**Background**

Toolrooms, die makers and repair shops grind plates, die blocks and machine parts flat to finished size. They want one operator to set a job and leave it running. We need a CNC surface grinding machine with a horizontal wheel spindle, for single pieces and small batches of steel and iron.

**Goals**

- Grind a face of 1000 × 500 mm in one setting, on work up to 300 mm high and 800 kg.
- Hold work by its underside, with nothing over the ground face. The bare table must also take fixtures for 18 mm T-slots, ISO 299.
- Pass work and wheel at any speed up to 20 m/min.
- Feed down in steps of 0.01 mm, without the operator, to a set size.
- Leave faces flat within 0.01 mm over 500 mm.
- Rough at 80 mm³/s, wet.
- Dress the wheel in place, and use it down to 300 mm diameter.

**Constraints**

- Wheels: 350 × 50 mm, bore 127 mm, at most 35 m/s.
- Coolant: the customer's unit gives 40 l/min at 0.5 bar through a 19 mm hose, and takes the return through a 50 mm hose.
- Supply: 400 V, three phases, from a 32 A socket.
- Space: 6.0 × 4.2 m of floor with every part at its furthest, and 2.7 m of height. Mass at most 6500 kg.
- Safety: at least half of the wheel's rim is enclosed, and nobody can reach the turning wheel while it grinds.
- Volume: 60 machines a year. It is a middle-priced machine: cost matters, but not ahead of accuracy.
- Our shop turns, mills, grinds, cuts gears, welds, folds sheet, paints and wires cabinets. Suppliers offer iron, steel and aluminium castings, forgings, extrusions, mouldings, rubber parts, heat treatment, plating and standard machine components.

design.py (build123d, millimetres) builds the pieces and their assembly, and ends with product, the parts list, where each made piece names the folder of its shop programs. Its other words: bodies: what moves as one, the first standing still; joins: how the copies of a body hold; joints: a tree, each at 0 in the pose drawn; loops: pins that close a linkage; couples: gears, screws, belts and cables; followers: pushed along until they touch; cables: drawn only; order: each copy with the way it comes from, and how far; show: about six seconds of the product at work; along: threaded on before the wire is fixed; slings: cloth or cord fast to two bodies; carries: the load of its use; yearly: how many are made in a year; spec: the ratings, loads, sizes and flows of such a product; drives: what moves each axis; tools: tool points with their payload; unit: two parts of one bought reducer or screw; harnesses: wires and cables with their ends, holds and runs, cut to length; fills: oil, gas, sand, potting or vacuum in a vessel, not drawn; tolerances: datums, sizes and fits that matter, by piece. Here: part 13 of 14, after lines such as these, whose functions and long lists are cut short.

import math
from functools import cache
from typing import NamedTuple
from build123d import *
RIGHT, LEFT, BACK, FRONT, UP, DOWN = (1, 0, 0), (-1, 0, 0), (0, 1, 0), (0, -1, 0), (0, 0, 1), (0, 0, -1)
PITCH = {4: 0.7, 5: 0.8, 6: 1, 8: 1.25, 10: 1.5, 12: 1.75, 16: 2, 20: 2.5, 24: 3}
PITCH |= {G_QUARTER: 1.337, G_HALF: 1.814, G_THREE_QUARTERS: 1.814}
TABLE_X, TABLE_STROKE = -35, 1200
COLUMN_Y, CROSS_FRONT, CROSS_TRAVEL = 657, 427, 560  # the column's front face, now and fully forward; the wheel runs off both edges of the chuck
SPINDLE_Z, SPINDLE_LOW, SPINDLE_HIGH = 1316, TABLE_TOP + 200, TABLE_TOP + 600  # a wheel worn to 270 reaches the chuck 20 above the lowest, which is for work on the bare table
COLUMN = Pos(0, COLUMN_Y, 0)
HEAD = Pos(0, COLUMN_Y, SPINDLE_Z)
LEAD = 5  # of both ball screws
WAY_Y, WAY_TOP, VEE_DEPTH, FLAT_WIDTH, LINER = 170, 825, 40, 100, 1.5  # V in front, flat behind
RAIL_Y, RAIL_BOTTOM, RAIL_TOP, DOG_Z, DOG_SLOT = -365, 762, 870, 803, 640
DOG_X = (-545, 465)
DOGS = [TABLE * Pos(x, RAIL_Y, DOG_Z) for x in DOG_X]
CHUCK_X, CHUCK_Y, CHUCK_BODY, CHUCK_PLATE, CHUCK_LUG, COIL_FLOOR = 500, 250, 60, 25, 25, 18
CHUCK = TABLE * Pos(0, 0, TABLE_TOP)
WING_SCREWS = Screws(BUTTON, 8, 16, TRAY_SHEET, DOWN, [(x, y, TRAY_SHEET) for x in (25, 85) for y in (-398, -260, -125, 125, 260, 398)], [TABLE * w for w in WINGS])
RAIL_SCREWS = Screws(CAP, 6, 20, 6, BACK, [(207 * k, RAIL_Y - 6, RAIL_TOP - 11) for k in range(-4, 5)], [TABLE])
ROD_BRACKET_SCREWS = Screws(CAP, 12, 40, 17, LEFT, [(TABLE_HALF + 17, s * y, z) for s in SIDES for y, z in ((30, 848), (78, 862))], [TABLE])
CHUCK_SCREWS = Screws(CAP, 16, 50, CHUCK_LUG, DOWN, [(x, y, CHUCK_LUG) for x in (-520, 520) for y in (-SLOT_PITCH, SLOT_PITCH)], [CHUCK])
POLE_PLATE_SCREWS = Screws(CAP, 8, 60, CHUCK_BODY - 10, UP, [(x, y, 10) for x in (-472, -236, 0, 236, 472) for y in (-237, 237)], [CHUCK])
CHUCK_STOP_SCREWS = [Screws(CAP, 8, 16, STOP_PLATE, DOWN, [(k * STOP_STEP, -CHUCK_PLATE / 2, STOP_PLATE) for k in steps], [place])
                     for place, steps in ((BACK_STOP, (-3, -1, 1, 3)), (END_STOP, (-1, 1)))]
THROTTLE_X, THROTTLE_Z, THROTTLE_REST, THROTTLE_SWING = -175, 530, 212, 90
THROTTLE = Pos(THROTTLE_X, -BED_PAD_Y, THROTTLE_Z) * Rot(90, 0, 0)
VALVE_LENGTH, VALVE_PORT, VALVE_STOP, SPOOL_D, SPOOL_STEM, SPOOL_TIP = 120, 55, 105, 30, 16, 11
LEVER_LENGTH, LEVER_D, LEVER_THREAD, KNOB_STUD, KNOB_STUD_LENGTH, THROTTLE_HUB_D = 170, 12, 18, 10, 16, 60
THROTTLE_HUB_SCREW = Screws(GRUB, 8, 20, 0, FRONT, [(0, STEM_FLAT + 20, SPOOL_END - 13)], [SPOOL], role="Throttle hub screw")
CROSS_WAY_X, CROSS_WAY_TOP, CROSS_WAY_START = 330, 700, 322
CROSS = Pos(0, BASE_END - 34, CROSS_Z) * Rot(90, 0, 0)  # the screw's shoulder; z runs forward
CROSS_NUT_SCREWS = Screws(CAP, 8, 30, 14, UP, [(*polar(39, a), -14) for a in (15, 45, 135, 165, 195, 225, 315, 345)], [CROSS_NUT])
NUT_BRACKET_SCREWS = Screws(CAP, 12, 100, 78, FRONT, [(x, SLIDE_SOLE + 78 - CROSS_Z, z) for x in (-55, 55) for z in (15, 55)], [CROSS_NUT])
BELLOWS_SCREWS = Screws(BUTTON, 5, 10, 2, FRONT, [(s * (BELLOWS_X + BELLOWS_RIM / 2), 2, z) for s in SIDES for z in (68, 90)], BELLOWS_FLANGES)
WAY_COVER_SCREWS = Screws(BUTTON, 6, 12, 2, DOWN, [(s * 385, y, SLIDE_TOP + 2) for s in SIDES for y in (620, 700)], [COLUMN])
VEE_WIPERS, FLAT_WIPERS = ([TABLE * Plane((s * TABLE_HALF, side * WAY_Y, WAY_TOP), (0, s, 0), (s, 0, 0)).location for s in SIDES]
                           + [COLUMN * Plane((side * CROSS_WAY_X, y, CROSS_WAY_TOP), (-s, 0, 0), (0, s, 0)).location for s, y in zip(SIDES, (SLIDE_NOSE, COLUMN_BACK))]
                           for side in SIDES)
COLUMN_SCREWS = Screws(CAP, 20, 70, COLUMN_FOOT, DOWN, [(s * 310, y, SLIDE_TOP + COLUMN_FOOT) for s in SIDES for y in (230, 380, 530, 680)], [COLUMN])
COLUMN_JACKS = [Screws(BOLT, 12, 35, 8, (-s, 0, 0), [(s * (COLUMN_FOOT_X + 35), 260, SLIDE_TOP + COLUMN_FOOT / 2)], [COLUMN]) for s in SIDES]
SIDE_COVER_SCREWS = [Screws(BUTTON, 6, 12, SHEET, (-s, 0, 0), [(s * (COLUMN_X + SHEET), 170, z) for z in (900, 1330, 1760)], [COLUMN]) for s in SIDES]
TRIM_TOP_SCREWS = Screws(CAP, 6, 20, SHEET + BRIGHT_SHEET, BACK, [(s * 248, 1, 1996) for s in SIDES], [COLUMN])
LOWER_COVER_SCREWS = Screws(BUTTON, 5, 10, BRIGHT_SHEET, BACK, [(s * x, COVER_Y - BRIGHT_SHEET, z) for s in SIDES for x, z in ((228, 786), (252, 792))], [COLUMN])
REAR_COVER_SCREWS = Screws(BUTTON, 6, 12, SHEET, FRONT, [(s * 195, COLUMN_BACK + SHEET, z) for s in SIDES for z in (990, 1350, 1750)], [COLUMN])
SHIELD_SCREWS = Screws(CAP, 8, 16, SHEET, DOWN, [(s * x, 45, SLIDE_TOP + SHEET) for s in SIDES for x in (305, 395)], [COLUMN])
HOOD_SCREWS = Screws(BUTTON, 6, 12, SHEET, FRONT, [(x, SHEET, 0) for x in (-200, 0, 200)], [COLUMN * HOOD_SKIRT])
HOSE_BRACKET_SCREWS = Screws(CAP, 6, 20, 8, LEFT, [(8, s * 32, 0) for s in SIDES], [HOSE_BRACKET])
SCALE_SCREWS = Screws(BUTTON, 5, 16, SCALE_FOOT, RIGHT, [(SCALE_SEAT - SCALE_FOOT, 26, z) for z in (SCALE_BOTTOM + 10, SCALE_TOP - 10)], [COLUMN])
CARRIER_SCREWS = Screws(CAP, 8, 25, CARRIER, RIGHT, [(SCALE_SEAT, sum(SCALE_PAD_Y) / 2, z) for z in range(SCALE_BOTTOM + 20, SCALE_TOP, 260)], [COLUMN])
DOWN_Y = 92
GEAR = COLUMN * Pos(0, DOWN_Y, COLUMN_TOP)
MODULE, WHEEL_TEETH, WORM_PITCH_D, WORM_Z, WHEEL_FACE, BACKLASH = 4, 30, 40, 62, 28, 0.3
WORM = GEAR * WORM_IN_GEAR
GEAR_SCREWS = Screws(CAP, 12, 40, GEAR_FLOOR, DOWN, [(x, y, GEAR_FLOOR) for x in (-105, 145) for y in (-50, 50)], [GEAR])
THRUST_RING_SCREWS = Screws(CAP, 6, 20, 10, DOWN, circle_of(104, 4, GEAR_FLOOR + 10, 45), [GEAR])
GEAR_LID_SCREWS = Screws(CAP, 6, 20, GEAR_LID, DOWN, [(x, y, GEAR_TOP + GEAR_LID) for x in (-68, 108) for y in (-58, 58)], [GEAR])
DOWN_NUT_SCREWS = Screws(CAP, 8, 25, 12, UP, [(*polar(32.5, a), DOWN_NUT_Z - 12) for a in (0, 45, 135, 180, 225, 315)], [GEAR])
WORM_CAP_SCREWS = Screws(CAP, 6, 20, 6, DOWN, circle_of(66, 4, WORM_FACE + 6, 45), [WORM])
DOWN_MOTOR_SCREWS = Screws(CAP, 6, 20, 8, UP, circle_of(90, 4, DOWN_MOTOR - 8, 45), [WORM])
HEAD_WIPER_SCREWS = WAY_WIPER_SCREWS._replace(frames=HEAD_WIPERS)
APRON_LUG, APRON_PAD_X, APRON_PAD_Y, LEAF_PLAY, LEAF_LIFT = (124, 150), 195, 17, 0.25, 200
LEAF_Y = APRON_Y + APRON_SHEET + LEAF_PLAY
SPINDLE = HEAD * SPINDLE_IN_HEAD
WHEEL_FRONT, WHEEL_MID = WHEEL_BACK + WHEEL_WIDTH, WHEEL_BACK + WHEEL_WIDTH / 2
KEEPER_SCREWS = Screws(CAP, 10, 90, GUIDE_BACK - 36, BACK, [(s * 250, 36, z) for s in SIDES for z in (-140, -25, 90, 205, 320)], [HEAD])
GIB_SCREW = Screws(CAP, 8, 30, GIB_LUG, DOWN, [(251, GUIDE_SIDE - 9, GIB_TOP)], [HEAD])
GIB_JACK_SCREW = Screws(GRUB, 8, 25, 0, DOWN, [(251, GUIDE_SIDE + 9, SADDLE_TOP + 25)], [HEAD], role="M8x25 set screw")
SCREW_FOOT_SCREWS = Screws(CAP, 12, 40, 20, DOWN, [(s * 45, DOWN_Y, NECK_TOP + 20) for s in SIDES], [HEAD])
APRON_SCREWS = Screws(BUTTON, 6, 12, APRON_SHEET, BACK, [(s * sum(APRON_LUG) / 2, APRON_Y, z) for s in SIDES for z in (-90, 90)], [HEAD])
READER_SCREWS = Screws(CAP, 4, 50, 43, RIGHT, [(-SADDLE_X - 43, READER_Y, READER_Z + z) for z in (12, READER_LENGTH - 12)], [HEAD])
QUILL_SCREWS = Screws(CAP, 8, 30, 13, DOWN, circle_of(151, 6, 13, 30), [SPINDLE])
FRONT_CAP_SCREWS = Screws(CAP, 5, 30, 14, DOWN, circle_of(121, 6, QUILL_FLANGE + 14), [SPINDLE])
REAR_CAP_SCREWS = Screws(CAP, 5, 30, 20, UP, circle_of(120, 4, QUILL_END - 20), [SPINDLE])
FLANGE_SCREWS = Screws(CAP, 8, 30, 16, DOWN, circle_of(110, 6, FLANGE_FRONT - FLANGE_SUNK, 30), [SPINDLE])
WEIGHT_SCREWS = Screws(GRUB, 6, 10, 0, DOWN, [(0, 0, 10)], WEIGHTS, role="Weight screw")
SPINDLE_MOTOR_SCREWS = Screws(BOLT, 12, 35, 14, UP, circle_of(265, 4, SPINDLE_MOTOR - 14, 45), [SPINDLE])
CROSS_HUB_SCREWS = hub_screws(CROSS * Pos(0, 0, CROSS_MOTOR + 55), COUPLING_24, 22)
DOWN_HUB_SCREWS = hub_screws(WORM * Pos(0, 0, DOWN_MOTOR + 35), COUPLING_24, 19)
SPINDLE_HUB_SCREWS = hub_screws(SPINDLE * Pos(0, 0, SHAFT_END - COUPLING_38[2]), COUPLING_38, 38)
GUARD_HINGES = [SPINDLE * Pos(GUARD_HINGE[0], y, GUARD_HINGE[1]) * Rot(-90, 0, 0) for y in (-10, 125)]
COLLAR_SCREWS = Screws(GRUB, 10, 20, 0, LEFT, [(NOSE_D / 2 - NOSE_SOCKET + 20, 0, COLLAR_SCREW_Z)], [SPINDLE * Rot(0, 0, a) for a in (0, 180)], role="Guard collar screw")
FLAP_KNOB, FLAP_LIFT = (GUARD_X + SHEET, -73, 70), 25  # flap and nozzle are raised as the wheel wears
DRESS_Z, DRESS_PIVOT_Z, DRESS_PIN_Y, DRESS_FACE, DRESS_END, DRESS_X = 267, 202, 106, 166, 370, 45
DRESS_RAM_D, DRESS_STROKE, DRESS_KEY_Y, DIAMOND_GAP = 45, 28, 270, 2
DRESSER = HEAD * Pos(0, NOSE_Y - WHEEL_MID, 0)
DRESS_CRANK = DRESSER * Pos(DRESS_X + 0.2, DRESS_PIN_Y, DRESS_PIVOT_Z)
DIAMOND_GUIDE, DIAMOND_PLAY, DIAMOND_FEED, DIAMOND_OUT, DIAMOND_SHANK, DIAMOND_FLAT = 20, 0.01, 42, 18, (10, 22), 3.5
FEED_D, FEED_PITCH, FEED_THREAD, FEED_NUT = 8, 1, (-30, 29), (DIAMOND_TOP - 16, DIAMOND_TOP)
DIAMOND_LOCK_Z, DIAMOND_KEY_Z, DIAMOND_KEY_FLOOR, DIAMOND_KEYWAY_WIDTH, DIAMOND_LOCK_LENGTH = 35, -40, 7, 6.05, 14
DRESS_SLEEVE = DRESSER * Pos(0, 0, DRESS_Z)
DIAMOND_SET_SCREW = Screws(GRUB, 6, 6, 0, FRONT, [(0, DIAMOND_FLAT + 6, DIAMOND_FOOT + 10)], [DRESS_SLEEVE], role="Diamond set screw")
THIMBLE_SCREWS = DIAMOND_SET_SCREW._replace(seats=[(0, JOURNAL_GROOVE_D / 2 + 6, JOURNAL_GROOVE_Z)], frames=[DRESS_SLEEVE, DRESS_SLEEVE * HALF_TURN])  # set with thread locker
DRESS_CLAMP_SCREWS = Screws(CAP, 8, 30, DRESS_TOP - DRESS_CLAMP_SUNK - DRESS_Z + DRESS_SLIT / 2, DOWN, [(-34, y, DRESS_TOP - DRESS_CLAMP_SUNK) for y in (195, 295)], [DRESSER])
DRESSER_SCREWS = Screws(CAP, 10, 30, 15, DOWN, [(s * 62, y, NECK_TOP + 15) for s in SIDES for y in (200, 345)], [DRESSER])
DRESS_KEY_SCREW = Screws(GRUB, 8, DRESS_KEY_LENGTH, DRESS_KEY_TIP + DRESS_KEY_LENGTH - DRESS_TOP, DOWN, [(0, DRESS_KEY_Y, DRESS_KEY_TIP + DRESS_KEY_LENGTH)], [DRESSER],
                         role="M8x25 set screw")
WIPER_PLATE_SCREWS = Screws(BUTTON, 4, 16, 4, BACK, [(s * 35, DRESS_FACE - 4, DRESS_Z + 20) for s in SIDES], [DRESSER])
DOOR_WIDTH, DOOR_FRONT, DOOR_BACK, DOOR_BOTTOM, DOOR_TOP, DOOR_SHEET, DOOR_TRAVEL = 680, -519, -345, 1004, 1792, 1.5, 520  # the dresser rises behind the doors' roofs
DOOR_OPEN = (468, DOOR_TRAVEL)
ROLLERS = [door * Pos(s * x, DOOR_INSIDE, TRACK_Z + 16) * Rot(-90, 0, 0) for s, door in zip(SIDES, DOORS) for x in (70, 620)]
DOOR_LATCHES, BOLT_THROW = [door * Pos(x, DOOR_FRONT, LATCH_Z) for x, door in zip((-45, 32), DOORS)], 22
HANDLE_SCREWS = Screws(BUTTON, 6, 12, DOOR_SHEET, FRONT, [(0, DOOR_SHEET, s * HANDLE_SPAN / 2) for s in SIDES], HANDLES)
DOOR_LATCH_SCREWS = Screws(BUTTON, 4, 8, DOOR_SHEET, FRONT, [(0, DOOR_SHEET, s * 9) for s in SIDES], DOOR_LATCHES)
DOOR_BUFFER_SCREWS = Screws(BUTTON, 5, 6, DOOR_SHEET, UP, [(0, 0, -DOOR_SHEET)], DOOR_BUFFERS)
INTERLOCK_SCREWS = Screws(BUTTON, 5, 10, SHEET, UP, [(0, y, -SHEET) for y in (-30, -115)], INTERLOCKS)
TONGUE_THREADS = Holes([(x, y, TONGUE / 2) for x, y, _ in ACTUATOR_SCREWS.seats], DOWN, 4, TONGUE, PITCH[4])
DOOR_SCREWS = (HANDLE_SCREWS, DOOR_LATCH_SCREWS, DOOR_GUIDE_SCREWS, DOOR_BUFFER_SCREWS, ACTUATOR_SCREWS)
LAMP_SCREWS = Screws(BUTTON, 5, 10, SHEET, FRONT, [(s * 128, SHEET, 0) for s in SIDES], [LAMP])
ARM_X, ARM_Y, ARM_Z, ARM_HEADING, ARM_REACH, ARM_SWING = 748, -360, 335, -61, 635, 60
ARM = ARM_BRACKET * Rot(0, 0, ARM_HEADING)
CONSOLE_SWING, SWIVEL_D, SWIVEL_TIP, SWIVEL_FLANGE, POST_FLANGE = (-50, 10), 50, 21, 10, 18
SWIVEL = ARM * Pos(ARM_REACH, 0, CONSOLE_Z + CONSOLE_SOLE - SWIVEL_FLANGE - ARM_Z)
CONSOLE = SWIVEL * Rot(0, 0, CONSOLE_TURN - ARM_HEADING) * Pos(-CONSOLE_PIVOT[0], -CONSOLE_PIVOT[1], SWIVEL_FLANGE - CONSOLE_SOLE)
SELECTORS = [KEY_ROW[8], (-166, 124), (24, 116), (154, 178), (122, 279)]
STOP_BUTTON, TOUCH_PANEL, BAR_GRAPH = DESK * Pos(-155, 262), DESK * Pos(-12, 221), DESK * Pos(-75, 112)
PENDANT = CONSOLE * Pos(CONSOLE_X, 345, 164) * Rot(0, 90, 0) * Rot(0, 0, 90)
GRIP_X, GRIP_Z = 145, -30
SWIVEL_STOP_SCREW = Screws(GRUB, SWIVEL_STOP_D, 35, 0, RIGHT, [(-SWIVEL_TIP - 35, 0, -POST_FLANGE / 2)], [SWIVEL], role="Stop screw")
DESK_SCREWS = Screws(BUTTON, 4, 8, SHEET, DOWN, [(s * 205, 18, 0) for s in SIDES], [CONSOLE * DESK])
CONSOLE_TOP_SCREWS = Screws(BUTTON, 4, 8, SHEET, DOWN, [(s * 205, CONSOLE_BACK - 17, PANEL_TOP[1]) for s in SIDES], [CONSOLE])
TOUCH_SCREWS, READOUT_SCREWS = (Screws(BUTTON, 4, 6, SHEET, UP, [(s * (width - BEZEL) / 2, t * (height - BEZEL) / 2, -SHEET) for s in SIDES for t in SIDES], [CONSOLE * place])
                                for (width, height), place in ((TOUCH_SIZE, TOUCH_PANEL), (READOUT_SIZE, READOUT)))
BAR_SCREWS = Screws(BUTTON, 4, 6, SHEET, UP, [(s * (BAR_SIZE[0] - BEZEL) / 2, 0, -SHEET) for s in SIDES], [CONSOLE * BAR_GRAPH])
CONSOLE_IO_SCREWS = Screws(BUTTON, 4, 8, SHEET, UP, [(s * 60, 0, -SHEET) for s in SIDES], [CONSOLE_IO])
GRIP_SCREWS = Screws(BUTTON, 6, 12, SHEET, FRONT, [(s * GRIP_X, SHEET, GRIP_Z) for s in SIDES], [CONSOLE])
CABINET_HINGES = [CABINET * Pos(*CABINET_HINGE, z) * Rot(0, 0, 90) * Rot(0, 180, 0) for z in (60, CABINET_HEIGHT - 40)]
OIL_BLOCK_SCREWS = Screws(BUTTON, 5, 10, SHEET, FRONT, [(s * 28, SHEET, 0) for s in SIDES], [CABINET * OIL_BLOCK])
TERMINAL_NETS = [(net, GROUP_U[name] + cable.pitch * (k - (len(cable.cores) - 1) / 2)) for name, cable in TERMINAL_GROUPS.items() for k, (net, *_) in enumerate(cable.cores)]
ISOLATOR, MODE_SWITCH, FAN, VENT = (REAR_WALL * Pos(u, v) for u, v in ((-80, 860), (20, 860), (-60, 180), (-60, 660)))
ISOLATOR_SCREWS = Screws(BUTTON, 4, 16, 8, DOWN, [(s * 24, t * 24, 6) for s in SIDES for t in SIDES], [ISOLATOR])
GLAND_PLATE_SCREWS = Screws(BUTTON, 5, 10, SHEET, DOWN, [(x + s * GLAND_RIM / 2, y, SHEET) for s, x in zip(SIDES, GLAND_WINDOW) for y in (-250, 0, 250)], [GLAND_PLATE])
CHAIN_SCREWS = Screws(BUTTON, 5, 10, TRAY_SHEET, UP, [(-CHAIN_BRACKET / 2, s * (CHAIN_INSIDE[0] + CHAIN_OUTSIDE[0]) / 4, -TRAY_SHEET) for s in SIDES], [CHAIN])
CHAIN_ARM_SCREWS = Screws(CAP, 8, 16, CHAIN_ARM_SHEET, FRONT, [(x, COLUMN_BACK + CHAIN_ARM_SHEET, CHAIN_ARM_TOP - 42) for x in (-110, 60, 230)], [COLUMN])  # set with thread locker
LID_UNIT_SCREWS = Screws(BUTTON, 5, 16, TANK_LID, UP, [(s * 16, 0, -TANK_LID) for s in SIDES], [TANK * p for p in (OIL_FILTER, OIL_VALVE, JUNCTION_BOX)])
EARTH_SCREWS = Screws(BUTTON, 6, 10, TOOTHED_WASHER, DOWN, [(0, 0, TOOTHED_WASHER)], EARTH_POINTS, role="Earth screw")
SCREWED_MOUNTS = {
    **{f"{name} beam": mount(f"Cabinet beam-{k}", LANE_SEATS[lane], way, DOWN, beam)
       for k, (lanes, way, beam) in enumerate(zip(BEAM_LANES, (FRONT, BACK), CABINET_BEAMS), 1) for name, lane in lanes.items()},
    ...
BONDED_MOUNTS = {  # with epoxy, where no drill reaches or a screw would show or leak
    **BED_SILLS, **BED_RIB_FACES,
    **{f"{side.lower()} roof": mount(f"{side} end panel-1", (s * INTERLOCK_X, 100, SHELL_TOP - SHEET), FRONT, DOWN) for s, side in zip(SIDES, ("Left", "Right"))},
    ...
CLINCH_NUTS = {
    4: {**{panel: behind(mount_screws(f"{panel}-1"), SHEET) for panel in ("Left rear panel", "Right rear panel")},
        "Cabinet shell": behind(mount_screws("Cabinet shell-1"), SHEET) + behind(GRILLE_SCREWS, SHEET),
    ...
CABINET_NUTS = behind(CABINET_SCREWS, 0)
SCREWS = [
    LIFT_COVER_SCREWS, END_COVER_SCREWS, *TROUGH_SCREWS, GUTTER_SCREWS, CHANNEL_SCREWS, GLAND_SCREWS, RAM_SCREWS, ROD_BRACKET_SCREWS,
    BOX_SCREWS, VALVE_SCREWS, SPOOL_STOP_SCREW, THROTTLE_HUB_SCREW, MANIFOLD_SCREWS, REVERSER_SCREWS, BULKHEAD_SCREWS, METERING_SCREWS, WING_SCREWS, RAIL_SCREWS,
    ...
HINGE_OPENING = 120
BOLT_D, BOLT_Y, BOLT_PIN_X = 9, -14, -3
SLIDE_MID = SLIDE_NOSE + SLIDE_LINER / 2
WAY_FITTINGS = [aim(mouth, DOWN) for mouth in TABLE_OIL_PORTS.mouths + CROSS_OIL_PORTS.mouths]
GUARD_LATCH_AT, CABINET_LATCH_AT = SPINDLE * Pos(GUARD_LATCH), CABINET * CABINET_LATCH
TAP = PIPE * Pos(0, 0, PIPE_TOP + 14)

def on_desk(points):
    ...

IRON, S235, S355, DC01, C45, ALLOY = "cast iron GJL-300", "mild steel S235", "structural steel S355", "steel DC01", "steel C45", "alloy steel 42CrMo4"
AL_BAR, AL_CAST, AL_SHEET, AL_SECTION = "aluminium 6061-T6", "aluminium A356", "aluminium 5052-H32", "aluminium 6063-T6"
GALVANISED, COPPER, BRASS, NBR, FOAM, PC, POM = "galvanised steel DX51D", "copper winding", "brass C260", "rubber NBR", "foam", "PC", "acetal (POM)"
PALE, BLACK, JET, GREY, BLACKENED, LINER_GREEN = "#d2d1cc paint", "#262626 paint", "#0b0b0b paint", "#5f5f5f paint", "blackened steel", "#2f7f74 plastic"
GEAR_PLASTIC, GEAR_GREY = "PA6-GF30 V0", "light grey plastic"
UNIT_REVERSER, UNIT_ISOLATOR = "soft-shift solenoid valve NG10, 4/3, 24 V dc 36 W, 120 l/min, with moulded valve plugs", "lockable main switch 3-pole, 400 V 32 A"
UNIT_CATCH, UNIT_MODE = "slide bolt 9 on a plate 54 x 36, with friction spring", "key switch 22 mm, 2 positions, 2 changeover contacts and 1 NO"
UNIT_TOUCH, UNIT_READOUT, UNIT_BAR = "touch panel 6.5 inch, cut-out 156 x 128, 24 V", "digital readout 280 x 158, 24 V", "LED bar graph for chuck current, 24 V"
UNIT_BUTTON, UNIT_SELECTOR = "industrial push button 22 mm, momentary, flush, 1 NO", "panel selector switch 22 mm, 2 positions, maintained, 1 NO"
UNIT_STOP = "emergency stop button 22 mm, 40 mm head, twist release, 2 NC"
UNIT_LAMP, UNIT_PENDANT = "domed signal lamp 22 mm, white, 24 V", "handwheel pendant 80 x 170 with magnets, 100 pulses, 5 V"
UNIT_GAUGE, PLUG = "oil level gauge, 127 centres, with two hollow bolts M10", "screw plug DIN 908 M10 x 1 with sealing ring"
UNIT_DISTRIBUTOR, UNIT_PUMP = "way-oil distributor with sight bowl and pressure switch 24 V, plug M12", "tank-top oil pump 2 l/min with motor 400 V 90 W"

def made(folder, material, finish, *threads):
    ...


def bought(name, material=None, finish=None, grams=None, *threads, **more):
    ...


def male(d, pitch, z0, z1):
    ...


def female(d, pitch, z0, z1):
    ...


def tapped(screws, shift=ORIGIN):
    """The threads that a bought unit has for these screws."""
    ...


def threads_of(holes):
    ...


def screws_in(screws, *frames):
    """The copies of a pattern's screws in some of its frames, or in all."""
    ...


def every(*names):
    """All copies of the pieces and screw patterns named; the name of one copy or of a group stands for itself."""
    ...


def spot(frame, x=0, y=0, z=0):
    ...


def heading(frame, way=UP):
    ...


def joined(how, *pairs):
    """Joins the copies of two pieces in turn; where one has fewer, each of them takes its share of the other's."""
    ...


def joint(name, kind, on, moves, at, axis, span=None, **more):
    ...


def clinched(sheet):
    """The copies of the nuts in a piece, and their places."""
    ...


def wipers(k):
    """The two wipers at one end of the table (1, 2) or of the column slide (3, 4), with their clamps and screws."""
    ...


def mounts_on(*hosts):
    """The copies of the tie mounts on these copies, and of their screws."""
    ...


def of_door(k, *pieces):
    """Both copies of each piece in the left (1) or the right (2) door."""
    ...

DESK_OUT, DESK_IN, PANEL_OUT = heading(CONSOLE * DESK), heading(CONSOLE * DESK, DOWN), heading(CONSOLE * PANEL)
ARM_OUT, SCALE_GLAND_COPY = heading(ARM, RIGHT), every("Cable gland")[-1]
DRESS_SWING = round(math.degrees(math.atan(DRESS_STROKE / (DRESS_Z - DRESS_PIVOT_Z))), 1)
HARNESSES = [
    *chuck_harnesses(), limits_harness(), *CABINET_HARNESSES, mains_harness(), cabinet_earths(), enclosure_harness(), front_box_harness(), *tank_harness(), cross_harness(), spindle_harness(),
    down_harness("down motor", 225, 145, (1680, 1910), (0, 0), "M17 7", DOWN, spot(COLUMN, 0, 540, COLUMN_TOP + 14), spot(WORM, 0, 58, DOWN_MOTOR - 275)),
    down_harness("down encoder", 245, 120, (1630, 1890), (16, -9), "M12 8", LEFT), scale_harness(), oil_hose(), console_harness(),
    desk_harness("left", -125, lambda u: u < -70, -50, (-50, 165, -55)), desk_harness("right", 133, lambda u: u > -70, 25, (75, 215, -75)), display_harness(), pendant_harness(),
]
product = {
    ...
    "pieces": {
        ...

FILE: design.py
        "Diamond lock": bought("knurled screw 18, M6 x 14, with a brass pad", "steel", "black plastic", 12, male(6, PITCH[6], 1.5, DIAMOND_LOCK_LENGTH)),
        "Diamond": bought("single-point diamond dresser 1 carat, shank 10 x 40 with a flat", "steel", "steel", 22),
        "Dresser crank": made("dresser_crank", C45, "chrome", {"male": False, "d": LEVER_D, "pitch": PITCH[LEVER_D], "from": [18, 0, 9], "to": [18, 0, 22.5]}),
        "Dresser pivot": bought("shoulder screw ISO 7379 12 x 30, M10", "steel", BLACKENED, 50, male(10, 1.5, -46, -30)),
        "Dresser lever": made("dresser_lever", C45, "chrome", male(LEVER_D, PITCH[LEVER_D], 0, 15), male(KNOB_STUD, PITCH[KNOB_STUD], 180, 196)),
        "Bracket plate": made("bracket_plate", S235, GREY),
        "Bracket arm": made("bracket_arm", S235, GREY),
        "Bracket post": made("bracket_post", S235, GREY),
        "Front post cap": made("front_post_cap", S235, GREY),
        "Rear post cap": made("rear_post_cap", S235, GREY),
        "Front beam": made("front_beam", S235, PALE),
        "Rear beam": made("rear_beam", S235, PALE),
        "Splash flap": made("splash_flap", NBR, "black rubber"),
        "Front panel": made("front_panel", DC01, PALE),
        "Left end panel": made("left_end_panel", DC01, PALE),
        "Right end panel": made("right_end_panel", DC01, PALE),
        "End window": made("end_window", PC, "clear"),
        "Window nut": bought("ISO4032 M4"),
        "Left rear panel": made("left_rear_panel", DC01, PALE),
        "Right rear panel": made("right_rear_panel", DC01, PALE),
        "Side guard": made("side_guard", S235, BLACK),
        "Drip sheet": made("drip_sheet", DC01, PALE),
        "Roof rail": made("roof_rail", S235, PALE),
        "Roof seal": made("roof_seal", FOAM, "black rubber"),
        "Work lamp": bought("LED machine lamp 40 x 280, 24 V 8 W, IP67, plug M12", "aluminium", "white plastic", 400, *tapped(LAMP_SCREWS)),
        "Door track": made("door_track", AL_SECTION, "aluminium"),
        "Top guide": made("top_guide", S235, "zinc steel"),
        "Left door": made("left_door", DC01, PALE),
        "Right door": made("right_door", DC01, PALE),
        "Door stile": made("door_stile", S235, PALE),
        "Door rail": made("door_rail", S235, PALE),
        "Door bar": made("door_bar", S235, PALE),
        "Door buffer": bought("rubber buffer 20 x 20 with a steel insert M5", "rubber NR", "grey rubber", 12, *tapped(DOOR_BUFFER_SCREWS)),
        "Door window": made("door_window", PC, "clear"),
        "Door guide": made("door_guide", POM, "white plastic"),
        "Roller stud": made("roller_stud", S235, PALE),
        "Door roller": bought("BEARING 6000"),
        "Door handle": bought("stainless bar handle 25 x 496, posts M6 at 330", "stainless steel", "#eef1f4 paint", 520, *tapped(HANDLE_SCREWS)),
        "Door catch": bought(UNIT_CATCH, "zinc", "chrome", 130, *tapped(DOOR_LATCH_SCREWS)),
        "Door bolt": bought(UNIT_CATCH, "steel", "chrome", 38),
        "Bolt keeper": bought("keeper for a slide bolt 9", "zinc", "chrome", 130, *tapped(DOOR_LATCH_SCREWS)),
        "Door switch": bought("guard-locking safety switch 40 x 40 x 155, spring-locked, solenoid 24 V, 2 NC, holds 1300 N, plug M12", "pa6", "red plastic", 360, *tapped(INTERLOCK_SCREWS)),
        "Door actuator": bought("offset tongue for a guard-locking switch", "stainless steel", "stainless steel", 65, *threads_of(TONGUE_THREADS)),
        "Arm bracket": made("arm_bracket", IRON, PALE),
        "Arm hub": made("arm_hub", S355, PALE),
        "Arm tube": made("arm_tube", S235, PALE),
        "Arm post": made("arm_post", S235, PALE),
        "Swivel socket": made("swivel_socket", S355, PALE),
        "Swivel pin": made("swivel_pin", S355, JET),
        "Console shell": made("console_shell", DC01, JET),
        "Console doubler": made("console_doubler", S235, JET),
        "Console side": made("console_side", DC01, JET),
        "Console face": made("console_face", DC01, "#e2e2df paint"),
        "Console tag": made("console_tag", AL_SHEET, "aluminium"),
        "Console grip": bought("tubular handle 32 x 316, M6 at 290", "aluminium", "#5d6978 paint", 330, *tapped(GRIP_SCREWS, (0, 0, -GRIP_Z))),
        "Touch panel": bought(UNIT_TOUCH, "pc-abs v0", "#dfe2e8 plastic", 650, *tapped(TOUCH_SCREWS)),
        "Touch screen": bought(UNIT_TOUCH, "glass", "#9dafc4 plastic", 45),
        "Readout": bought(UNIT_READOUT, "aluminium", "#5b616d plastic", 1200, *tapped(READOUT_SCREWS)),
        "Readout screen": bought(UNIT_READOUT, "glass", "#46566a plastic", 50),
        "Bar graph": bought(UNIT_BAR, "pc", "white plastic", 30, *tapped(BAR_SCREWS)),
        "Bar screen": bought(UNIT_BAR, "pc", "#6e4448 plastic", 2),
        "Button barrel": bought(UNIT_BUTTON, "pa66", "chrome", 12, male(22, 1.5, -14, -1)),
        "Green button": bought(UNIT_BUTTON, "pc", "#3fae96 plastic", 2.5),
        "Red button": bought(UNIT_BUTTON, "pc", "#e0b4bc plastic", 2.5),
        "White button": bought(UNIT_BUTTON, "pc", "white plastic", 2.5),
        "Button nut": bought(UNIT_BUTTON, "pa66", "grey plastic", 3, female(22, 1.5, -7, -2)),
        "Button contacts": bought(UNIT_BUTTON, "pa66", "grey plastic", 19),
        "Selector head": bought(UNIT_SELECTOR, "pa6", "black plastic", 12, male(22, 1.5, -16, -2)),
        "Selector handle": bought(UNIT_SELECTOR, "pa6", "black plastic", 7),
        "Selector nut": bought(UNIT_SELECTOR, "pa6", "grey plastic", 2.5, female(22, 1.5, -6.87, -2)),
        "Selector contacts": bought(UNIT_SELECTOR, "pa6", "grey plastic", 20),
        "Emergency stop body": bought(UNIT_STOP, "pa6", "black plastic", 14, male(22, 1.5, -13, -0.5)),
        "Emergency stop head": bought(UNIT_STOP, "pa6", "red plastic", 14),
        "Emergency stop nut": bought(UNIT_STOP, "pa6", "grey plastic", 4, female(22, 1.5, -8.1, -2)),
        "Emergency stop contacts": bought(UNIT_STOP, "pa6", "grey plastic", 28),
        "Legend disc": bought("self-adhesive emergency stop disc 62", "pvc", "yellow plastic", 3),
        "Potentiometer": bought("rotary potentiometer 24 mm, 10k linear, D shaft 6, M10 x 0.75", "steel", "zinc steel", 18, male(10, 0.75, 0, 7)),
        "Dial nut": bought("ISO4035 M10x0.75"),
        "Dial knob": bought("control knob 23 x 19 for D shaft 6", "abs", "black plastic", 5),
        "Console module": bought("bus input module, 32 digital and 2 analogue inputs, 24 V", "pc-abs v0", "grey plastic", 240, *tapped(CONSOLE_IO_SCREWS)),
        "Pendant box": bought(UNIT_PENDANT, "pa6", "#3a3a3c plastic", 320),
        "Pendant magnet": bought("MAGNET 25x5"),
        "Pendant wheel": bought(UNIT_PENDANT, "aluminium", "aluminium", 70),
        "Cabinet beam": made("cabinet_beam", S235, GREY),
        "Cabinet beam plate": made("cabinet_beam_plate", S235, GREY),
        "Chain tray": made("chain_tray", S235, GREY),
        "Drag chain": bought("drag chain 35 x 75 inside, R 150, 20 links that open, brackets with inserts M5 and a tie comb", "pa6 glass filled", "black plastic", 2100, *tapped(CHAIN_SCREWS)),
        "Cabinet shell": made("cabinet_shell", DC01, PALE),
        "Cabinet floor": made("cabinet_floor", DC01, PALE),
        "Cabinet roof": made("cabinet_roof", DC01, PALE),
        "Cabinet door": made("cabinet_door", DC01, PALE),
        "Cabinet door rib": made("cabinet_door_rib", S235, PALE),
        "Cabinet gasket": bought("self-adhesive EPDM foam seal 12 x 4, 3.5 m", FOAM, "black rubber", 25),
        "Cabinet sill": made("cabinet_sill", DC01, PALE),
        "Plate stud": made("plate_stud", S235, PALE),
        "Wiring duct": bought("slotted wiring duct 40 x 100 with hooked fingers, 600 long", "PVC", GEAR_GREY, 280),
        "Mounting plate": made("mounting_plate", GALVANISED, "zinc steel"),
        "Power lamp": bought(UNIT_LAMP, "pc", "white plastic", 25, male(22, 1.5, -14, -1)),
        "Panel nut": bought("polyamide lock nut M22 x 1.5", "pa6", "grey plastic", 2, female(22, 1.5, -4, 0)),
        "Hat rail": bought("DIN rail 35 x 7.5, 600 long", "steel", "zinc steel", 200),
        "Breaker": bought("protective circuit breaker 3-pole 400 V with overload release, clamps for two wires of 6 mm2", GEAR_PLASTIC, GEAR_GREY, 300),
        "Contactor": bought("motor contactor 400 V 25 A, 1 NC, coil 24 V dc, clamps for two wires", GEAR_PLASTIC, "dark grey plastic", 450),
        "Power supply": bought("switching power supply 230 V to 24 V 5 A", "aluminium", "aluminium", 600),
        "Safety relay": bought("two-channel safety relay, 24 V", GEAR_PLASTIC, "yellow plastic", 200),
        "Spindle brake": bought("DC injection brake for 7.5 kW, 400 V, with standstill monitor", GEAR_PLASTIC, GEAR_GREY, 700),
        "Mode switch": bought(UNIT_MODE, "zinc", "chrome", 70, male(22, 1.5, -14, 0)),
        "Controller": bought("PLC with 24 inputs, 16 outputs, two pulse axes, a counter and a bus port, 24 V", GEAR_PLASTIC, "dark grey plastic", 550),
        "Chuck control": bought("chuck rectifier with demagnetiser and current monitor, 110 V dc 6 A", GEAR_PLASTIC, GEAR_GREY, 900),
        "Terminal row": bought(f"row of {len(TERMINAL_NETS)} feed-through, fuse and earth terminals 2.5 and 6 mm2, bridged for +24V and 0V", GEAR_PLASTIC, "grey plastic", 900),
        "Servo drive": bought("servo amplifier to 1.5 kW, 400 V, with safe torque off", "pc-abs v0", "dark grey plastic", 2300),
        "Transformer": bought("control transformer 400 V to 230 and 130 V, 800 VA, fused", "steel and copper", GREY, 10500),
        "Isolator": bought(UNIT_ISOLATOR, "pa6", "black plastic", 170, *tapped(ISOLATOR_SCREWS)),
        "Isolator plate": bought(UNIT_ISOLATOR, "abs", "yellow plastic", 20),
        "Isolator knob": bought(UNIT_ISOLATOR, "pa6", "red plastic", 16),
        "Cabinet fan": bought("filter fan for cut-out 124, 55 m3/h, 230 V 19 W", "abs v0", GEAR_GREY, 1000),
        "Cabinet vent": bought("outlet filter for cut-out 124", "abs v0", GEAR_GREY, 220),
        "Gland plate": bought("split EMC cable-entry plate 154 x 580 with strain-relieving inserts, IP54", GEAR_PLASTIC, "black plastic", 1100, *tapped(GLAND_PLATE_SCREWS)),
        "Pump socket": bought("panel socket M20, 3P + PE, 400 V 16 A, IP67, coded, with screw terminals", "pa6", "black plastic", 25, male(20, 1.5, -9, 0)),
        "Tie mount": bought("saddle mount 19 x 14 for cable ties to 4.8, for M4 or epoxy", "pa6", GEAR_GREY, 1.6),
        "Mains plug": bought("mains plug IEC 60309, 400 V 32 A, 3P + N + E", "pa6", "red plastic", 260),
        "Cable gland": bought("polyamide cable gland M20 x 1.5 with a reducing seal for cables of 5 to 7", "pa6", "black plastic", 12, male(20, 1.5, -9, 0)),
        "Cable gland nut": bought("polyamide lock nut M20 x 1.5", "pa6", "black plastic", 2, female(20, 1.5, -4, 0)),
        "Oil distributor": bought(UNIT_DISTRIBUTOR, "aluminium", "aluminium", 280, *tapped(OIL_BLOCK_SCREWS)),
        "Sight bowl": bought(UNIT_DISTRIBUTOR, "pc", "#a5a678 plastic", 90),
        "Tank body": made("tank_body", DC01, BLACK),
        "Tank side": made("tank_side", DC01, BLACK),
        "Tank end": made("tank_end", S235, BLACK),
        "Tank rear end": made("tank_rear_end", S235, BLACK),
        "Tank baffle": made("tank_baffle", DC01, "steel"),
        "Filler screen": made("filler_screen", DC01, BLACK),
        "Level gauge": bought(UNIT_GAUGE, "pa6", "clear", 70),
        "Gauge bolt": bought(UNIT_GAUGE, "steel", "zinc steel", 26, male(10, 1.5, -32, -14)),
        "Tank grommet": bought("rubber grommet for a 14 mm hole, 14 x 10, 2 mm panel", NBR, "black rubber", 1, flexible=True),
        "Tank lid": made("tank_lid", S235, BLACK),
        "Oil pump": bought(UNIT_PUMP, "aluminium", "aluminium", 3500),
        "Oil filter": bought("oil line filter 25 micron, 2 l/min", "aluminium", "aluminium", 380, *tapped(LID_UNIT_SCREWS)),
        "Relief valve": bought("tank-top relief valve 0.5 to 3 bar with gauge and return pipe", "aluminium", "aluminium", 340, *tapped(LID_UNIT_SCREWS)),
        "Junction box": bought("junction box 66 x 70 x 40 with terminals, IP65", "abs", "light grey plastic", 110, *tapped(LID_UNIT_SCREWS)),
        "Clinch nut": bought("CLINCH M5"),
        "Small clinch nut": bought("CLINCH M4"),
        "Weld nut": bought("hexagon weld nut DIN 929 M8", "mild steel", "steel", 6, female(8, PITCH[8], -0.9, 6.5)),
        "Earth washer": bought("toothed lock washer DIN 6797 A for M6, 6.4 x 11 x 0.7", "steel", "zinc steel", 0.3),
        "Earth boss": made("earth_boss", S235, PALE),
        **{screws.name: bought(f"{screws.standard} M{screws.d}x{screws.length}") for screws in SCREWS},
    },
    "bodies": {
        "frame": every("Bed"),

        "table": every("Piston rod", "Piston", "Piston seal", "Cushion sleeve", "Cushion nut", "Chuck back stop", "Chuck end stop", *CHUCK_STOP_SCREWS,
            "Rod pad", "Rod washer", "Rod nut", "Rod bracket", ROD_BRACKET_SCREWS, "Table", "Table plug", "Coil liner", "Table vee liner",
            "Table flat liner", "Wing", "Wing seal", "Left wing end", "Right wing end", WING_SCREWS, "Dog rail", "Rail strip", RAIL_SCREWS, "Chuck body", "Chuck coil",
            "Chuck potting", "Pole plate", "Pole strip", POLE_PLATE_SCREWS, "T nut", CHUCK_SCREWS, "Chuck gland", "Gland nut", "Piston O-ring", *wipers(1), *wipers(2),
            "Chuck O-ring", "Earth washer-6", *screws_in(EARTH_SCREWS, 5), *mounts_on("Table-1", "Wing-2")),
        "throttle": every("Throttle spool", "Spool ring", "Throttle hub", THROTTLE_HUB_SCREW, "Lever rod", "Ball knob-1"),
        "left dog": every("Dog-1", "Dog knob-1"),
        "right dog": every("Cranked dog", "Dog knob-2"),
        "cross screw": every("Cross screw", "Screw support inner", "Cross lock nut", "Tail bearing inner", "Tail circlip", "Stop ring", "Front stop ring", "Coupling key-1", "Cross coupling hub", CROSS_HUB_SCREWS,
            "Cross spider", "Cross motor shaft"),
        "column": every("Cross nut", CROSS_NUT_SCREWS, "Nut bracket", NUT_BRACKET_SCREWS, "Column slide", "Slide vee liner", "Slide flat liner",
            *screws_in(BELLOWS_SCREWS, 1), "Way cover", "Way cover end", SCALE_GLAND_COPY, WAY_COVER_SCREWS, "Column", COLUMN_SCREWS, *COLUMN_JACKS, "Base dowel-3", "Base dowel-4", "Left trim", "Right trim",
            SIDE_COVER_SCREWS[0], SIDE_COVER_SCREWS[1], TRIM_TOP_SCREWS, "Hood", "Hood side", HOOD_SCREWS, "Upper cover", "Middle cover", "Lower cover",
            LOWER_COVER_SCREWS, "Apron wiper", "Rear cover", REAR_COVER_SCREWS, "Left shield", "Right shield", SHIELD_SCREWS, "Hose bracket", HOSE_BRACKET_SCREWS,
            "Hose tail-1", "Scale", SCALE_SCREWS, "Scale carrier", CARRIER_SCREWS, "Oil tee-1", "Oil fitting-1", "Oil fitting-2",
            "Gear housing", GEAR_SCREWS, "Nut bearing outer", "Thrust ring", THRUST_RING_SCREWS,
            "Worm bearing outer", "Worm cap", WORM_CAP_SCREWS, "Down motor", DOWN_MOTOR_SCREWS, "Gear lid", GEAR_LID_SCREWS, "Screw tube", "Tube cap",
            "Worm seal", "Sleeve seal", "Grease nipple", "Head stop", "Head buffer", "Chain arm", CHAIN_ARM_SCREWS, *mounts_on("Column-1", "Chain arm-1"), *wipers(3), *wipers(4)),
        "head": every("Scale reader", READER_SCREWS, "Down screw", "Wheelhead", "Head liner", "Head side liner", "Gib", GIB_SCREW, GIB_JACK_SCREW, "Keeper", KEEPER_SCREWS,
            "Screw foot", SCREW_FOOT_SCREWS, "Screw foot pin", "Apron", APRON_SCREWS, "Cartridge", QUILL_SCREWS,
            "Spindle bearing outer", "Outer spacer", "Front cap", FRONT_CAP_SCREWS, "Rear cap", REAR_CAP_SCREWS, "Spindle motor", "Spindle motor cowl",
            SPINDLE_MOTOR_SCREWS, "Guard collar", COLLAR_SCREWS, "Guard back", "Guard rim", "Spark hood", "Weld nut-1", "Flap knob", "Screw plug-3", "Spindle seal",
            "Hinge frame leaf-1", "Hinge frame leaf-2", "Latch lug-1", "Pipe clamp", "Pipe knob", "Coolant pipe", "Nozzle", "Tap body", "Hose elbow",
            "Dresser body", DRESSER_SCREWS, DRESS_KEY_SCREW, DRESS_CLAMP_SCREWS, "Dresser key nut", "Wiper plate", WIPER_PLATE_SCREWS, "Dresser pivot", "Oil tee-2", HEAD_WIPER_SCREWS,
            *every("Flat wiper")[len(FLAT_WIPERS):], *every("Flat wiper clamp")[len(FLAT_WIPERS):], *every("Oil fitting")[2 + len(WAY_FITTINGS):]),
        "sliding cover": every("Sliding cover"),
        "down nut": every("Nut bearing inner", "Nut sleeve", "Sleeve key", "Worm wheel", "Sleeve lock nut", "Down nut", DOWN_NUT_SCREWS),
        "worm": every("Worm", "Worm bearing inner", "Coupling key-2", "Down coupling hub", DOWN_HUB_SCREWS, "Down spider", "Down motor shaft"),
        "spindle": every("Spindle", "Spindle bearing inner", "Inner spacer", "Spindle lock nut", "Spindle key", "Spindle coupling hub", SPINDLE_HUB_SCREWS, "Spindle spider",
            "Spindle motor shaft", "Wheel hub", "Grinding wheel", "Blotter", "Wheel flange", FLANGE_SCREWS, "Balance weight", WEIGHT_SCREWS, "Spindle nut"),
        "guard door": every("Guard door", "Hinge door leaf-1", "Hinge door leaf-2", "Latch housing-1", "Latch nut-1"),
        "cabinet door": every("Cabinet hinge leaf", "Latch housing-2", "Latch nut-2", "Cabinet door", "Cabinet door rib", "Cabinet gasket", "Earth boss-3",
            "Earth washer-5", *screws_in(EARTH_SCREWS, 4), *mounts_on("Cabinet door-1")),
        "guard latch": every("Latch insert-1", "Latch cam-1"),
        "cabinet latch": every("Latch insert-2", "Latch cam-2"),
        "guard flap": every("Guard flap"),
        "coolant tap": every("Tap handle"),
        "dresser ram": every("Dresser ram", "Dresser pin", "Dresser sleeve", "Diamond lock", THIMBLE_SCREWS),
        "thimble": every("Diamond screw"),
        "diamond": every("Diamond quill", "Diamond", DIAMOND_SET_SCREW),
        "dresser lever": every("Dresser crank", "Dresser lever", "Ball knob-2"),
        **{f"{side.lower()} door": every(f"{side} door", catch, *[f"Door {piece}-{k}" for piece in ("window", "guide", "buffer", "handle", "actuator")],
                                         *of_door(k, "Door stile", "Door bar", "Door rail", "Roller stud", "Door roller"),
                                         *[copy for screws in DOOR_SCREWS for copy in screws_in(screws, k - 1)])
           for k, side, catch in ((1, "Left", "Door catch"), (2, "Right", "Bolt keeper"))},
        "door bolt": every("Door bolt"),
        "arm": every("Arm hub", "Arm tube", "Arm post", "Swivel socket", SWIVEL_STOP_SCREW),
        "console": every("Swivel pin", "Console shell", "Console doubler", "Console side", "Console face", DESK_SCREWS, CONSOLE_TOP_SCREWS, "Console tag", "Console grip", GRIP_SCREWS,
            "Touch panel", TOUCH_SCREWS, "Touch screen", "Readout", READOUT_SCREWS, "Readout screen", "Bar graph", BAR_SCREWS, "Bar screen",
            "Button barrel", "Green button", "Red button", "White button", "Button nut", "Button contacts", "Selector head", "Selector nut", "Selector contacts",
            "Emergency stop body", "Emergency stop nut", "Emergency stop contacts", "Legend disc", "Potentiometer", "Dial nut", "Dial knob", "Console module",
            CONSOLE_IO_SCREWS, "Cable gland-4", "Cable gland nut-4", *mounts_on("Console shell-1", "Console face-1"), "Pendant box", "Pendant magnet", *clinched("Console shell")),
        **{f"selector {k}": [handle] for k, handle in enumerate(every("Selector handle"), 1)},
        "stop button": every("Emergency stop head"),
        "handwheel": every("Pendant wheel"),
        "main switch": every("Isolator knob"),
    },
    "joins": [
        *joined("weld", ("Trough end", "Trough"), ("Gutter", "Gutter foot"), ("Gutter end", "Gutter"), ("Channel end", "Coolant channel"), ("Cylinder cap", "Cylinder tube"),
                ("Cylinder head", "Cylinder tube"), ("Left wing end", "Wing-1"), ("Right wing end", "Wing-2"), ("Hood side", "Hood"), ("Screw tube", "Gear lid"), ("Tube cap", "Screw tube"),
                ("Guard collar", "Guard back"), ("Guard rim", "Guard back"), ("Spark hood", "Guard rim"), ("Pipe clamp", "Guard rim"), ("Latch lug-1", "Guard rim"),
                ("Hinge frame leaf", "Guard rim"), ("Hinge door leaf", "Guard door"), ("Cabinet hinge leaf", "Cabinet door"),
                ("Bracket arm", "Bracket plate"), ("Bracket post", "Bracket arm"), ("Front post cap-1", "Bracket post-1"), ("Front post cap-2", "Bracket post-2"),
                ("Rear post cap-1", "Bracket post-3"), ("Rear post cap-2", "Bracket post-4"), ("Front beam", "Front panel"), ("Left end panel", "Front panel"),
                ("Right end panel", "Front panel"), ("Left rear panel", "Left end panel"), ("Right rear panel", "Right end panel"), ("Rear beam-1", "Left rear panel"),
                ("Rear beam-2", "Right rear panel"), ("Rear beam-1", "Left end panel"), ("Rear beam-2", "Right end panel"),
                *[(piece, door) for k, door in ((1, "Left door"), (2, "Right door")) for piece in of_door(k, "Door stile", "Door bar", "Door rail", "Roller stud")],
                *[(bar, stile) for k in (1, 2) for bar in of_door(k, "Door bar") for stile in of_door(k, "Door stile")], ("Door rail", "Door stile"),
                ("Drip sheet", "Front beam"), ("Roof rail-1", "Left end panel"), ("Roof rail-2", "Right end panel"),
                ("Console doubler", "Console shell"), ("Console doubler", "Console side"), ("Swivel pin", "Console doubler"),
                ("Arm tube", "Arm hub"), ("Arm post", "Arm tube"), ("Swivel socket", "Arm post"), ("Console side", "Console shell"),
                ("Cabinet beam", "Cabinet beam plate"), ("Cabinet floor", "Cabinet shell"), ("Cabinet roof", "Cabinet shell"), ("Plate stud", "Cabinet shell"),
                ("Latch lug-2", "Cabinet shell"), ("Tank end", "Tank body"), ("Tank rear end", "Tank body"), ("Tank baffle", "Tank body"), ("Filler screen", "Tank lid"),
                ("Tank side", "Tank body"), ("Tank end", "Tank side"), ("Tank rear end", "Tank side"), ("Drain spigot", "Coolant channel"),
                *zip(every("Earth boss"), ("Right rear panel", "Cabinet shell", "Cabinet door")), *zip(every("Weld nut"), ["Guard rim"] + len(CABINET_NUTS) * ["Cabinet floor"]),
                ("Way cover end", "Way cover"), ("Middle cover", "Upper cover"), ("Cabinet door rib", "Cabinet door"), ("Cabinet sill-1", "Cabinet floor"), ("Cabinet sill-2", "Cabinet roof")),
        *joined("solder", ("Pole strip", "Pole plate")),  # silver-brazed by torch before the plate is ground
        *joined("glue", ("Table vee liner", "Table"), ("Table flat liner", "Table"), ("Slide vee liner", "Column slide"), ("Slide flat liner", "Column slide"), ("Head liner", "Wheelhead"),
                ("Head side liner", "Wheelhead"), ("Name plate", "Bed"), ("Throttle dial", "Front box"), ("Splash flap", "Rear beam"),
                ("Coil liner", "Chuck body"), ("Chuck coil", "Coil liner"), ("Chuck potting", "Chuck body"),
                ("End window-1", "Left end panel"), ("End window-2", "Right end panel"), ("Door window-1", "Left door"), ("Door window-2", "Right door"), ("Roof seal", "Roof rail"),
                ("Console tag", "Console face"), ("Legend disc", "Console face"), ("Touch screen", "Touch panel"), ("Bar screen", "Bar graph"), ("Pendant magnet", "Pendant box"),
                ("Cabinet gasket", "Cabinet door"), ("Blotter", "Grinding wheel"), ("Apron wiper", "Middle cover"), ("Wing seal", "Table"),
                *zip(every("Tie mount")[len(SCREWED_MOUNTS):], [mount.host for mount in BONDED_MOUNTS.values()])),
        *joined("press", ("Tail bearing inner", "Cross screw"), ("Cushion sleeve", "Piston rod"),
                ("Worm bearing inner", "Worm"), ("Nut bearing inner", "Nut sleeve"), ("Spindle bearing inner", "Spindle"), ("Screw foot pin", "Screw foot"), ("Dresser pin", "Dresser ram"),
                ("Dresser sleeve", "Dresser ram"), ("Door roller", "Roller stud"), ("Dial knob", "Potentiometer"), ("Stop ring", "Cross screw"), ("Front stop ring", "Cross screw"),
                *zip(every("Base dowel"), 2 * ["Bed"] + 2 * ["Column slide"]), ("Worm seal", "Gear housing"), ("Sleeve seal", "Gear housing"), ("Spindle seal", "Front cap"),
                *[(nut, sheet) for sheet in CLINCH_NUTS[4] | CLINCH_NUTS[5] for nut in clinched(sheet)]),
        *joined("snap", *[(unit, "Hat rail-1") for unit in ("Breaker", "Power supply", "Safety relay-1", "Controller")], ("Contactor", "Hat rail-2"),
                ("Safety relay-2", "Hat rail-2"), ("Spindle brake", "Hat rail-2"), ("Chuck control", "Hat rail-2"),
                ("Terminal row", "Hat rail-3"), ("Trough grommet", "Trough-2"), ("Blind grommet-1", "Trough-2"), ("Blind grommet-2", "Trough-1"),
                ("Blind grommet-3", "Trough-1"), ("Blind grommet-4", "Trough-1"), ("Tank grommet", "Tank body"),
                *zip(every("Blind grommet")[4:], sorted(2 * every("Rear beam")))),
        *joined("magnet", ("Pendant magnet", "Console side-2")),
    ],
    "tolerances": {"together": [["Bed", "Rear base"], ["Column slide", "Column"]]},  # each pair's second dowel hole is reamed through both, once they are aligned and bolted
    "joints": [
        joint("table traverse", "slide", "frame", "table", [0, -WAY_Y, WAY_TOP], RIGHT, [-TABLE_STROKE / 2 - TABLE_X, TABLE_STROKE / 2 - TABLE_X]),
        joint("cross feed", "slide", "frame", "column", spot(COLUMN, -CROSS_WAY_X, SLIDE_MID, CROSS_WAY_TOP), BACK, [CROSS_FRONT - COLUMN_Y, CROSS_FRONT + CROSS_TRAVEL - COLUMN_Y]),
        joint("down feed", "slide", "column", "head", spot(HEAD, 0, DOWN_Y), UP, [SPINDLE_LOW - SPINDLE_Z, SPINDLE_HIGH - SPINDLE_Z]),
        joint("sliding cover", "slide", "head", "sliding cover", spot(HEAD, APRON_LUG[1], LEAF_Y), UP, [0, LEAF_LIFT]),
        joint("spindle", "hinge", "head", "spindle", spot(SPINDLE), FRONT),
        joint("cross screw", "hinge", "frame", "cross screw", spot(CROSS), FRONT),
        joint("down nut", "hinge", "column", "down nut", spot(GEAR), UP),
        joint("worm", "hinge", "column", "worm", spot(WORM), FRONT),
        joint("left door", "slide", "frame", "left door", spot(ROLLERS[0]), RIGHT, [DOOR_OPEN[0] - DOOR_TRAVEL, DOOR_OPEN[0]]),
        joint("right door", "slide", "frame", "right door", spot(ROLLERS[2]), LEFT, [DOOR_OPEN[1] - DOOR_TRAVEL, DOOR_OPEN[1]]),
        joint("door bolt", "slide", "left door", "door bolt", spot(DOOR_LATCHES[0], y=BOLT_Y), RIGHT, [0, BOLT_THROW], holds_by=["Door bolt-1", "Door catch-1"]),
        joint("throttle", "hinge", "frame", "throttle", spot(THROTTLE, z=VALVE_PORT), FRONT, [0, THROTTLE_SWING], holds_by=["Spool ring-1", "Throttle body-1"]),
        joint("left dog", "slide", "table", "left dog", spot(DOGS[0]), RIGHT, [20 - DOG_SLOT - DOG_X[0], DOG_X[1] - DOG_X[0] - 50], holds_by=["Dog knob-1", "Dog rail-1"]),
        joint("right dog", "slide", "table", "right dog", spot(DOGS[1]), RIGHT, [DOG_X[0] - DOG_X[1] + 50, DOG_SLOT - 20 - DOG_X[1]], holds_by=["Dog knob-2", "Dog rail-1"]),
        joint("guard door", "hinge", "head", "guard door", spot(GUARD_HINGES[0]), DOWN, [0, HINGE_OPENING], after={"guard latch": 90}),
        joint("guard latch", "hinge", "guard door", "guard latch", spot(GUARD_LATCH_AT), FRONT, [0, 90], holds_by=["Latch insert-1", "Latch housing-1"]),
        joint("guard flap", "slide", "head", "guard flap", spot(SPINDLE, *FLAP_KNOB), UP, [0, FLAP_LIFT], holds_by=["Flap knob-1", "Guard flap-1"]),
        joint("coolant tap", "hinge", "head", "coolant tap", spot(TAP), FRONT, [0, 90], holds_by=["Tap handle-1", "Tap body-1"]),
        joint("dresser lever", "hinge", "head", "dresser lever", spot(DRESS_CRANK), RIGHT, [-DRESS_SWING, DRESS_SWING], holds_by="hand"),
        joint("dresser ram", "slide", "head", "dresser ram", spot(DRESSER, 0, DRESS_KEY_Y, DRESS_Z), FRONT, [-DRESS_STROKE, DRESS_STROKE]),
        # The diamond meets a new wheel after 2; the rest of its feed follows the wheel's wear
        joint("diamond feed", "slide", "dresser ram", "diamond", spot(DRESS_SLEEVE, z=DIAMOND_KEY_Z), DOWN, [-DIAMOND_GAP, DIAMOND_FEED], holds_by=["Diamond lock-2", "Diamond quill-1"]),
        joint("thimble", "hinge", "dresser ram", "thimble", spot(DRESS_SLEEVE, z=DIAMOND_LOCK_Z), UP, holds_by=["Diamond lock-1", "Diamond screw-1"]),
        joint("arm", "hinge", "frame", "arm", spot(ARM), UP, [-ARM_SWING, 0]),
        joint("console", "hinge", "arm", "console", spot(SWIVEL), UP, list(CONSOLE_SWING)),
        joint("stop button", "slide", "console", "stop button", spot(CONSOLE * STOP_BUTTON, z=39), DESK_IN, [0, 5], holds_by=["Emergency stop head-1", "Emergency stop body-1"]),
        *[joint(f"selector {k}", "hinge", "console", f"selector {k}", spot(place, z=5), DESK_OUT, [-90, 0], holds_by=[f"Selector handle-{k}", f"Selector head-{k}"])
          for k, place in enumerate(on_desk(SELECTORS), 1)],
        joint("handwheel", "hinge", "console", "handwheel", spot(PENDANT, 0, 22, 38), heading(PENDANT), holds_by=["Pendant wheel-1", "Pendant box-1"]),
        joint("cabinet door", "hinge", "frame", "cabinet door", spot(CABINET_HINGES[0]), UP, [0, HINGE_OPENING], after={"cabinet latch": 90}),
        joint("main switch", "hinge", "frame", "main switch", spot(ISOLATOR), BACK, [0, 90], holds_by=["Isolator knob-1", "Isolator-1"]),
        joint("cabinet latch", "hinge", "cabinet door", "cabinet latch", spot(CABINET_LATCH_AT), RIGHT, [0, 90], holds_by=["Latch insert-2", "Latch housing-2"]),
    ],
    "loops": [{"between": ["dresser lever", "dresser ram"], "type": "slot", "at": spot(DRESSER, DRESS_X + 3, DRESS_PIN_Y, DRESS_Z), "axis": RIGHT, "along": UP}],
    "couples": [
        {"follows": "cross screw", "drive": "cross feed", "ratio": 360 / LEAD, "between": ["Cross screw-1", "Cross nut-1"], "unit": True},
        {"follows": "down nut", "drive": "down feed", "ratio": -360 / LEAD, "between": ["Down nut-1", "Down screw-1"], "unit": True},
        {"follows": "worm", "drive": "down nut", "ratio": WHEEL_TEETH, "between": ["Worm-1", "Worm wheel-1"]},
        {"follows": "thimble", "drive": "diamond feed", "ratio": 360 / FEED_PITCH, "between": ["Diamond screw-1", "Diamond quill-1"]},
    ],
    "followers": [{"joint": "sliding cover", "between": ["Sliding cover-1", "Lower cover-1"], "toward": -1}],
    "slings": [["Bellows-1", "frame", "column"]],  # a fabric concertina that folds between the base and the slide and is never taut
    "drives": [
        {"joint": "table traverse", "by": ["Cylinder tube-1", "Piston-1"], "rated": 4500, "peak": 6000, "speed": 417, "brake": False},  # 30 and 40 bar on 15.3 cm2
        {"joint": "cross feed", "by": ["Cross motor-1", "Cross motor shaft-1"], "rated": 8000, "peak": 9700, "speed": 20, "brake": False},  # 7.16 N m; the peak is the support's
        {"joint": "down feed", "by": ["Down motor-1", "Down motor shaft-1"], "rated": 18000, "peak": 40000, "speed": 8.3, "brake": True},  # 2.39 N m through 30:1, limited to the nut's rating
        {"joint": "spindle", "by": ["Spindle motor-1", "Spindle motor shaft-1"], "rated": 49, "peak": 110, "speed": 8700, "brake": False},
    ],
    "tools": [
        {"on": "Pole plate-1", "at": spot(CHUCK, z=CHUCK_BODY + CHUCK_PLATE), "payload_kg": 900},
        {"on": "Wheel hub-1", "at": spot(SPINDLE, z=WHEEL_MID), "payload_kg": 10},
    ],
    # Supply: 400 V 3 ph 50 Hz, 24 A, by a cord 4G6 from a 32 A socket to the isolator; each feeder has its breaker. The transformer gives 230 V for the fan and the 24 V 5 A supply,
    # and 130 V for the chuck control (110 V dc 3.2 A). The hydraulic unit (6.5 A, contactor 2) and the coolant unit (0.8 A, contactor 3) stand apart, and plug into the cabinet's rear wall.
    # Spindle motor (15 A, contactor 1), down servo with brake (2.5 A, drive 2) and scale (PLC counter): the drag chain. Cross servo (4.5 A, drive 1): along the rear base.
    # Oil pump (0.3 A, contactor 4): the junction box. Chuck: the right trough, the hanging loop and the wing. Solenoids (24 V 1.5 A, PLC outputs) and
    # reversing switches (PLC inputs): through the bed. Console (24 V 1.2 A and bus): through the bed and the arm. Lamp (24 V 0.35 A, PLC output) and door locks: up the rear panels.
    # Each contactor's coil has its own PLC output, and returns through a safety relay. Relay 1 (stop button, door locks) cuts hydraulics, coolant and servos.
    # Relay 2 cuts spindle and oil pump; for dressing, the key switch takes the doors out of relay 2 only, so that the wheel runs while no axis can.
    # The stop button has its own cable of four cores to the terminal row, and is wired from there to both relays; at relay 1 the doors lie in series with it.
    # Each servo drive has twisted command pairs from the PLC, and its safe torque off from relay 1. Way-oil pressure switch (PLC input): under the cabinet.
    # The brake stops the wheel within 8 s; once the axes stand, the PLC frees the door locks through its standstill contact, or through the key switch.
    # Cross limit sensors (PLC inputs): out of the well through the rear base. Earth wires of 6 mm2 bond bed, enclosure, tank, cabinet and its door to the terminal row,
    # whose earth terminals bond the mounting plate; the chuck has a stud for its cable's earth core, and column and head are earthed through the motors' cables.
    "harnesses": HARNESSES,
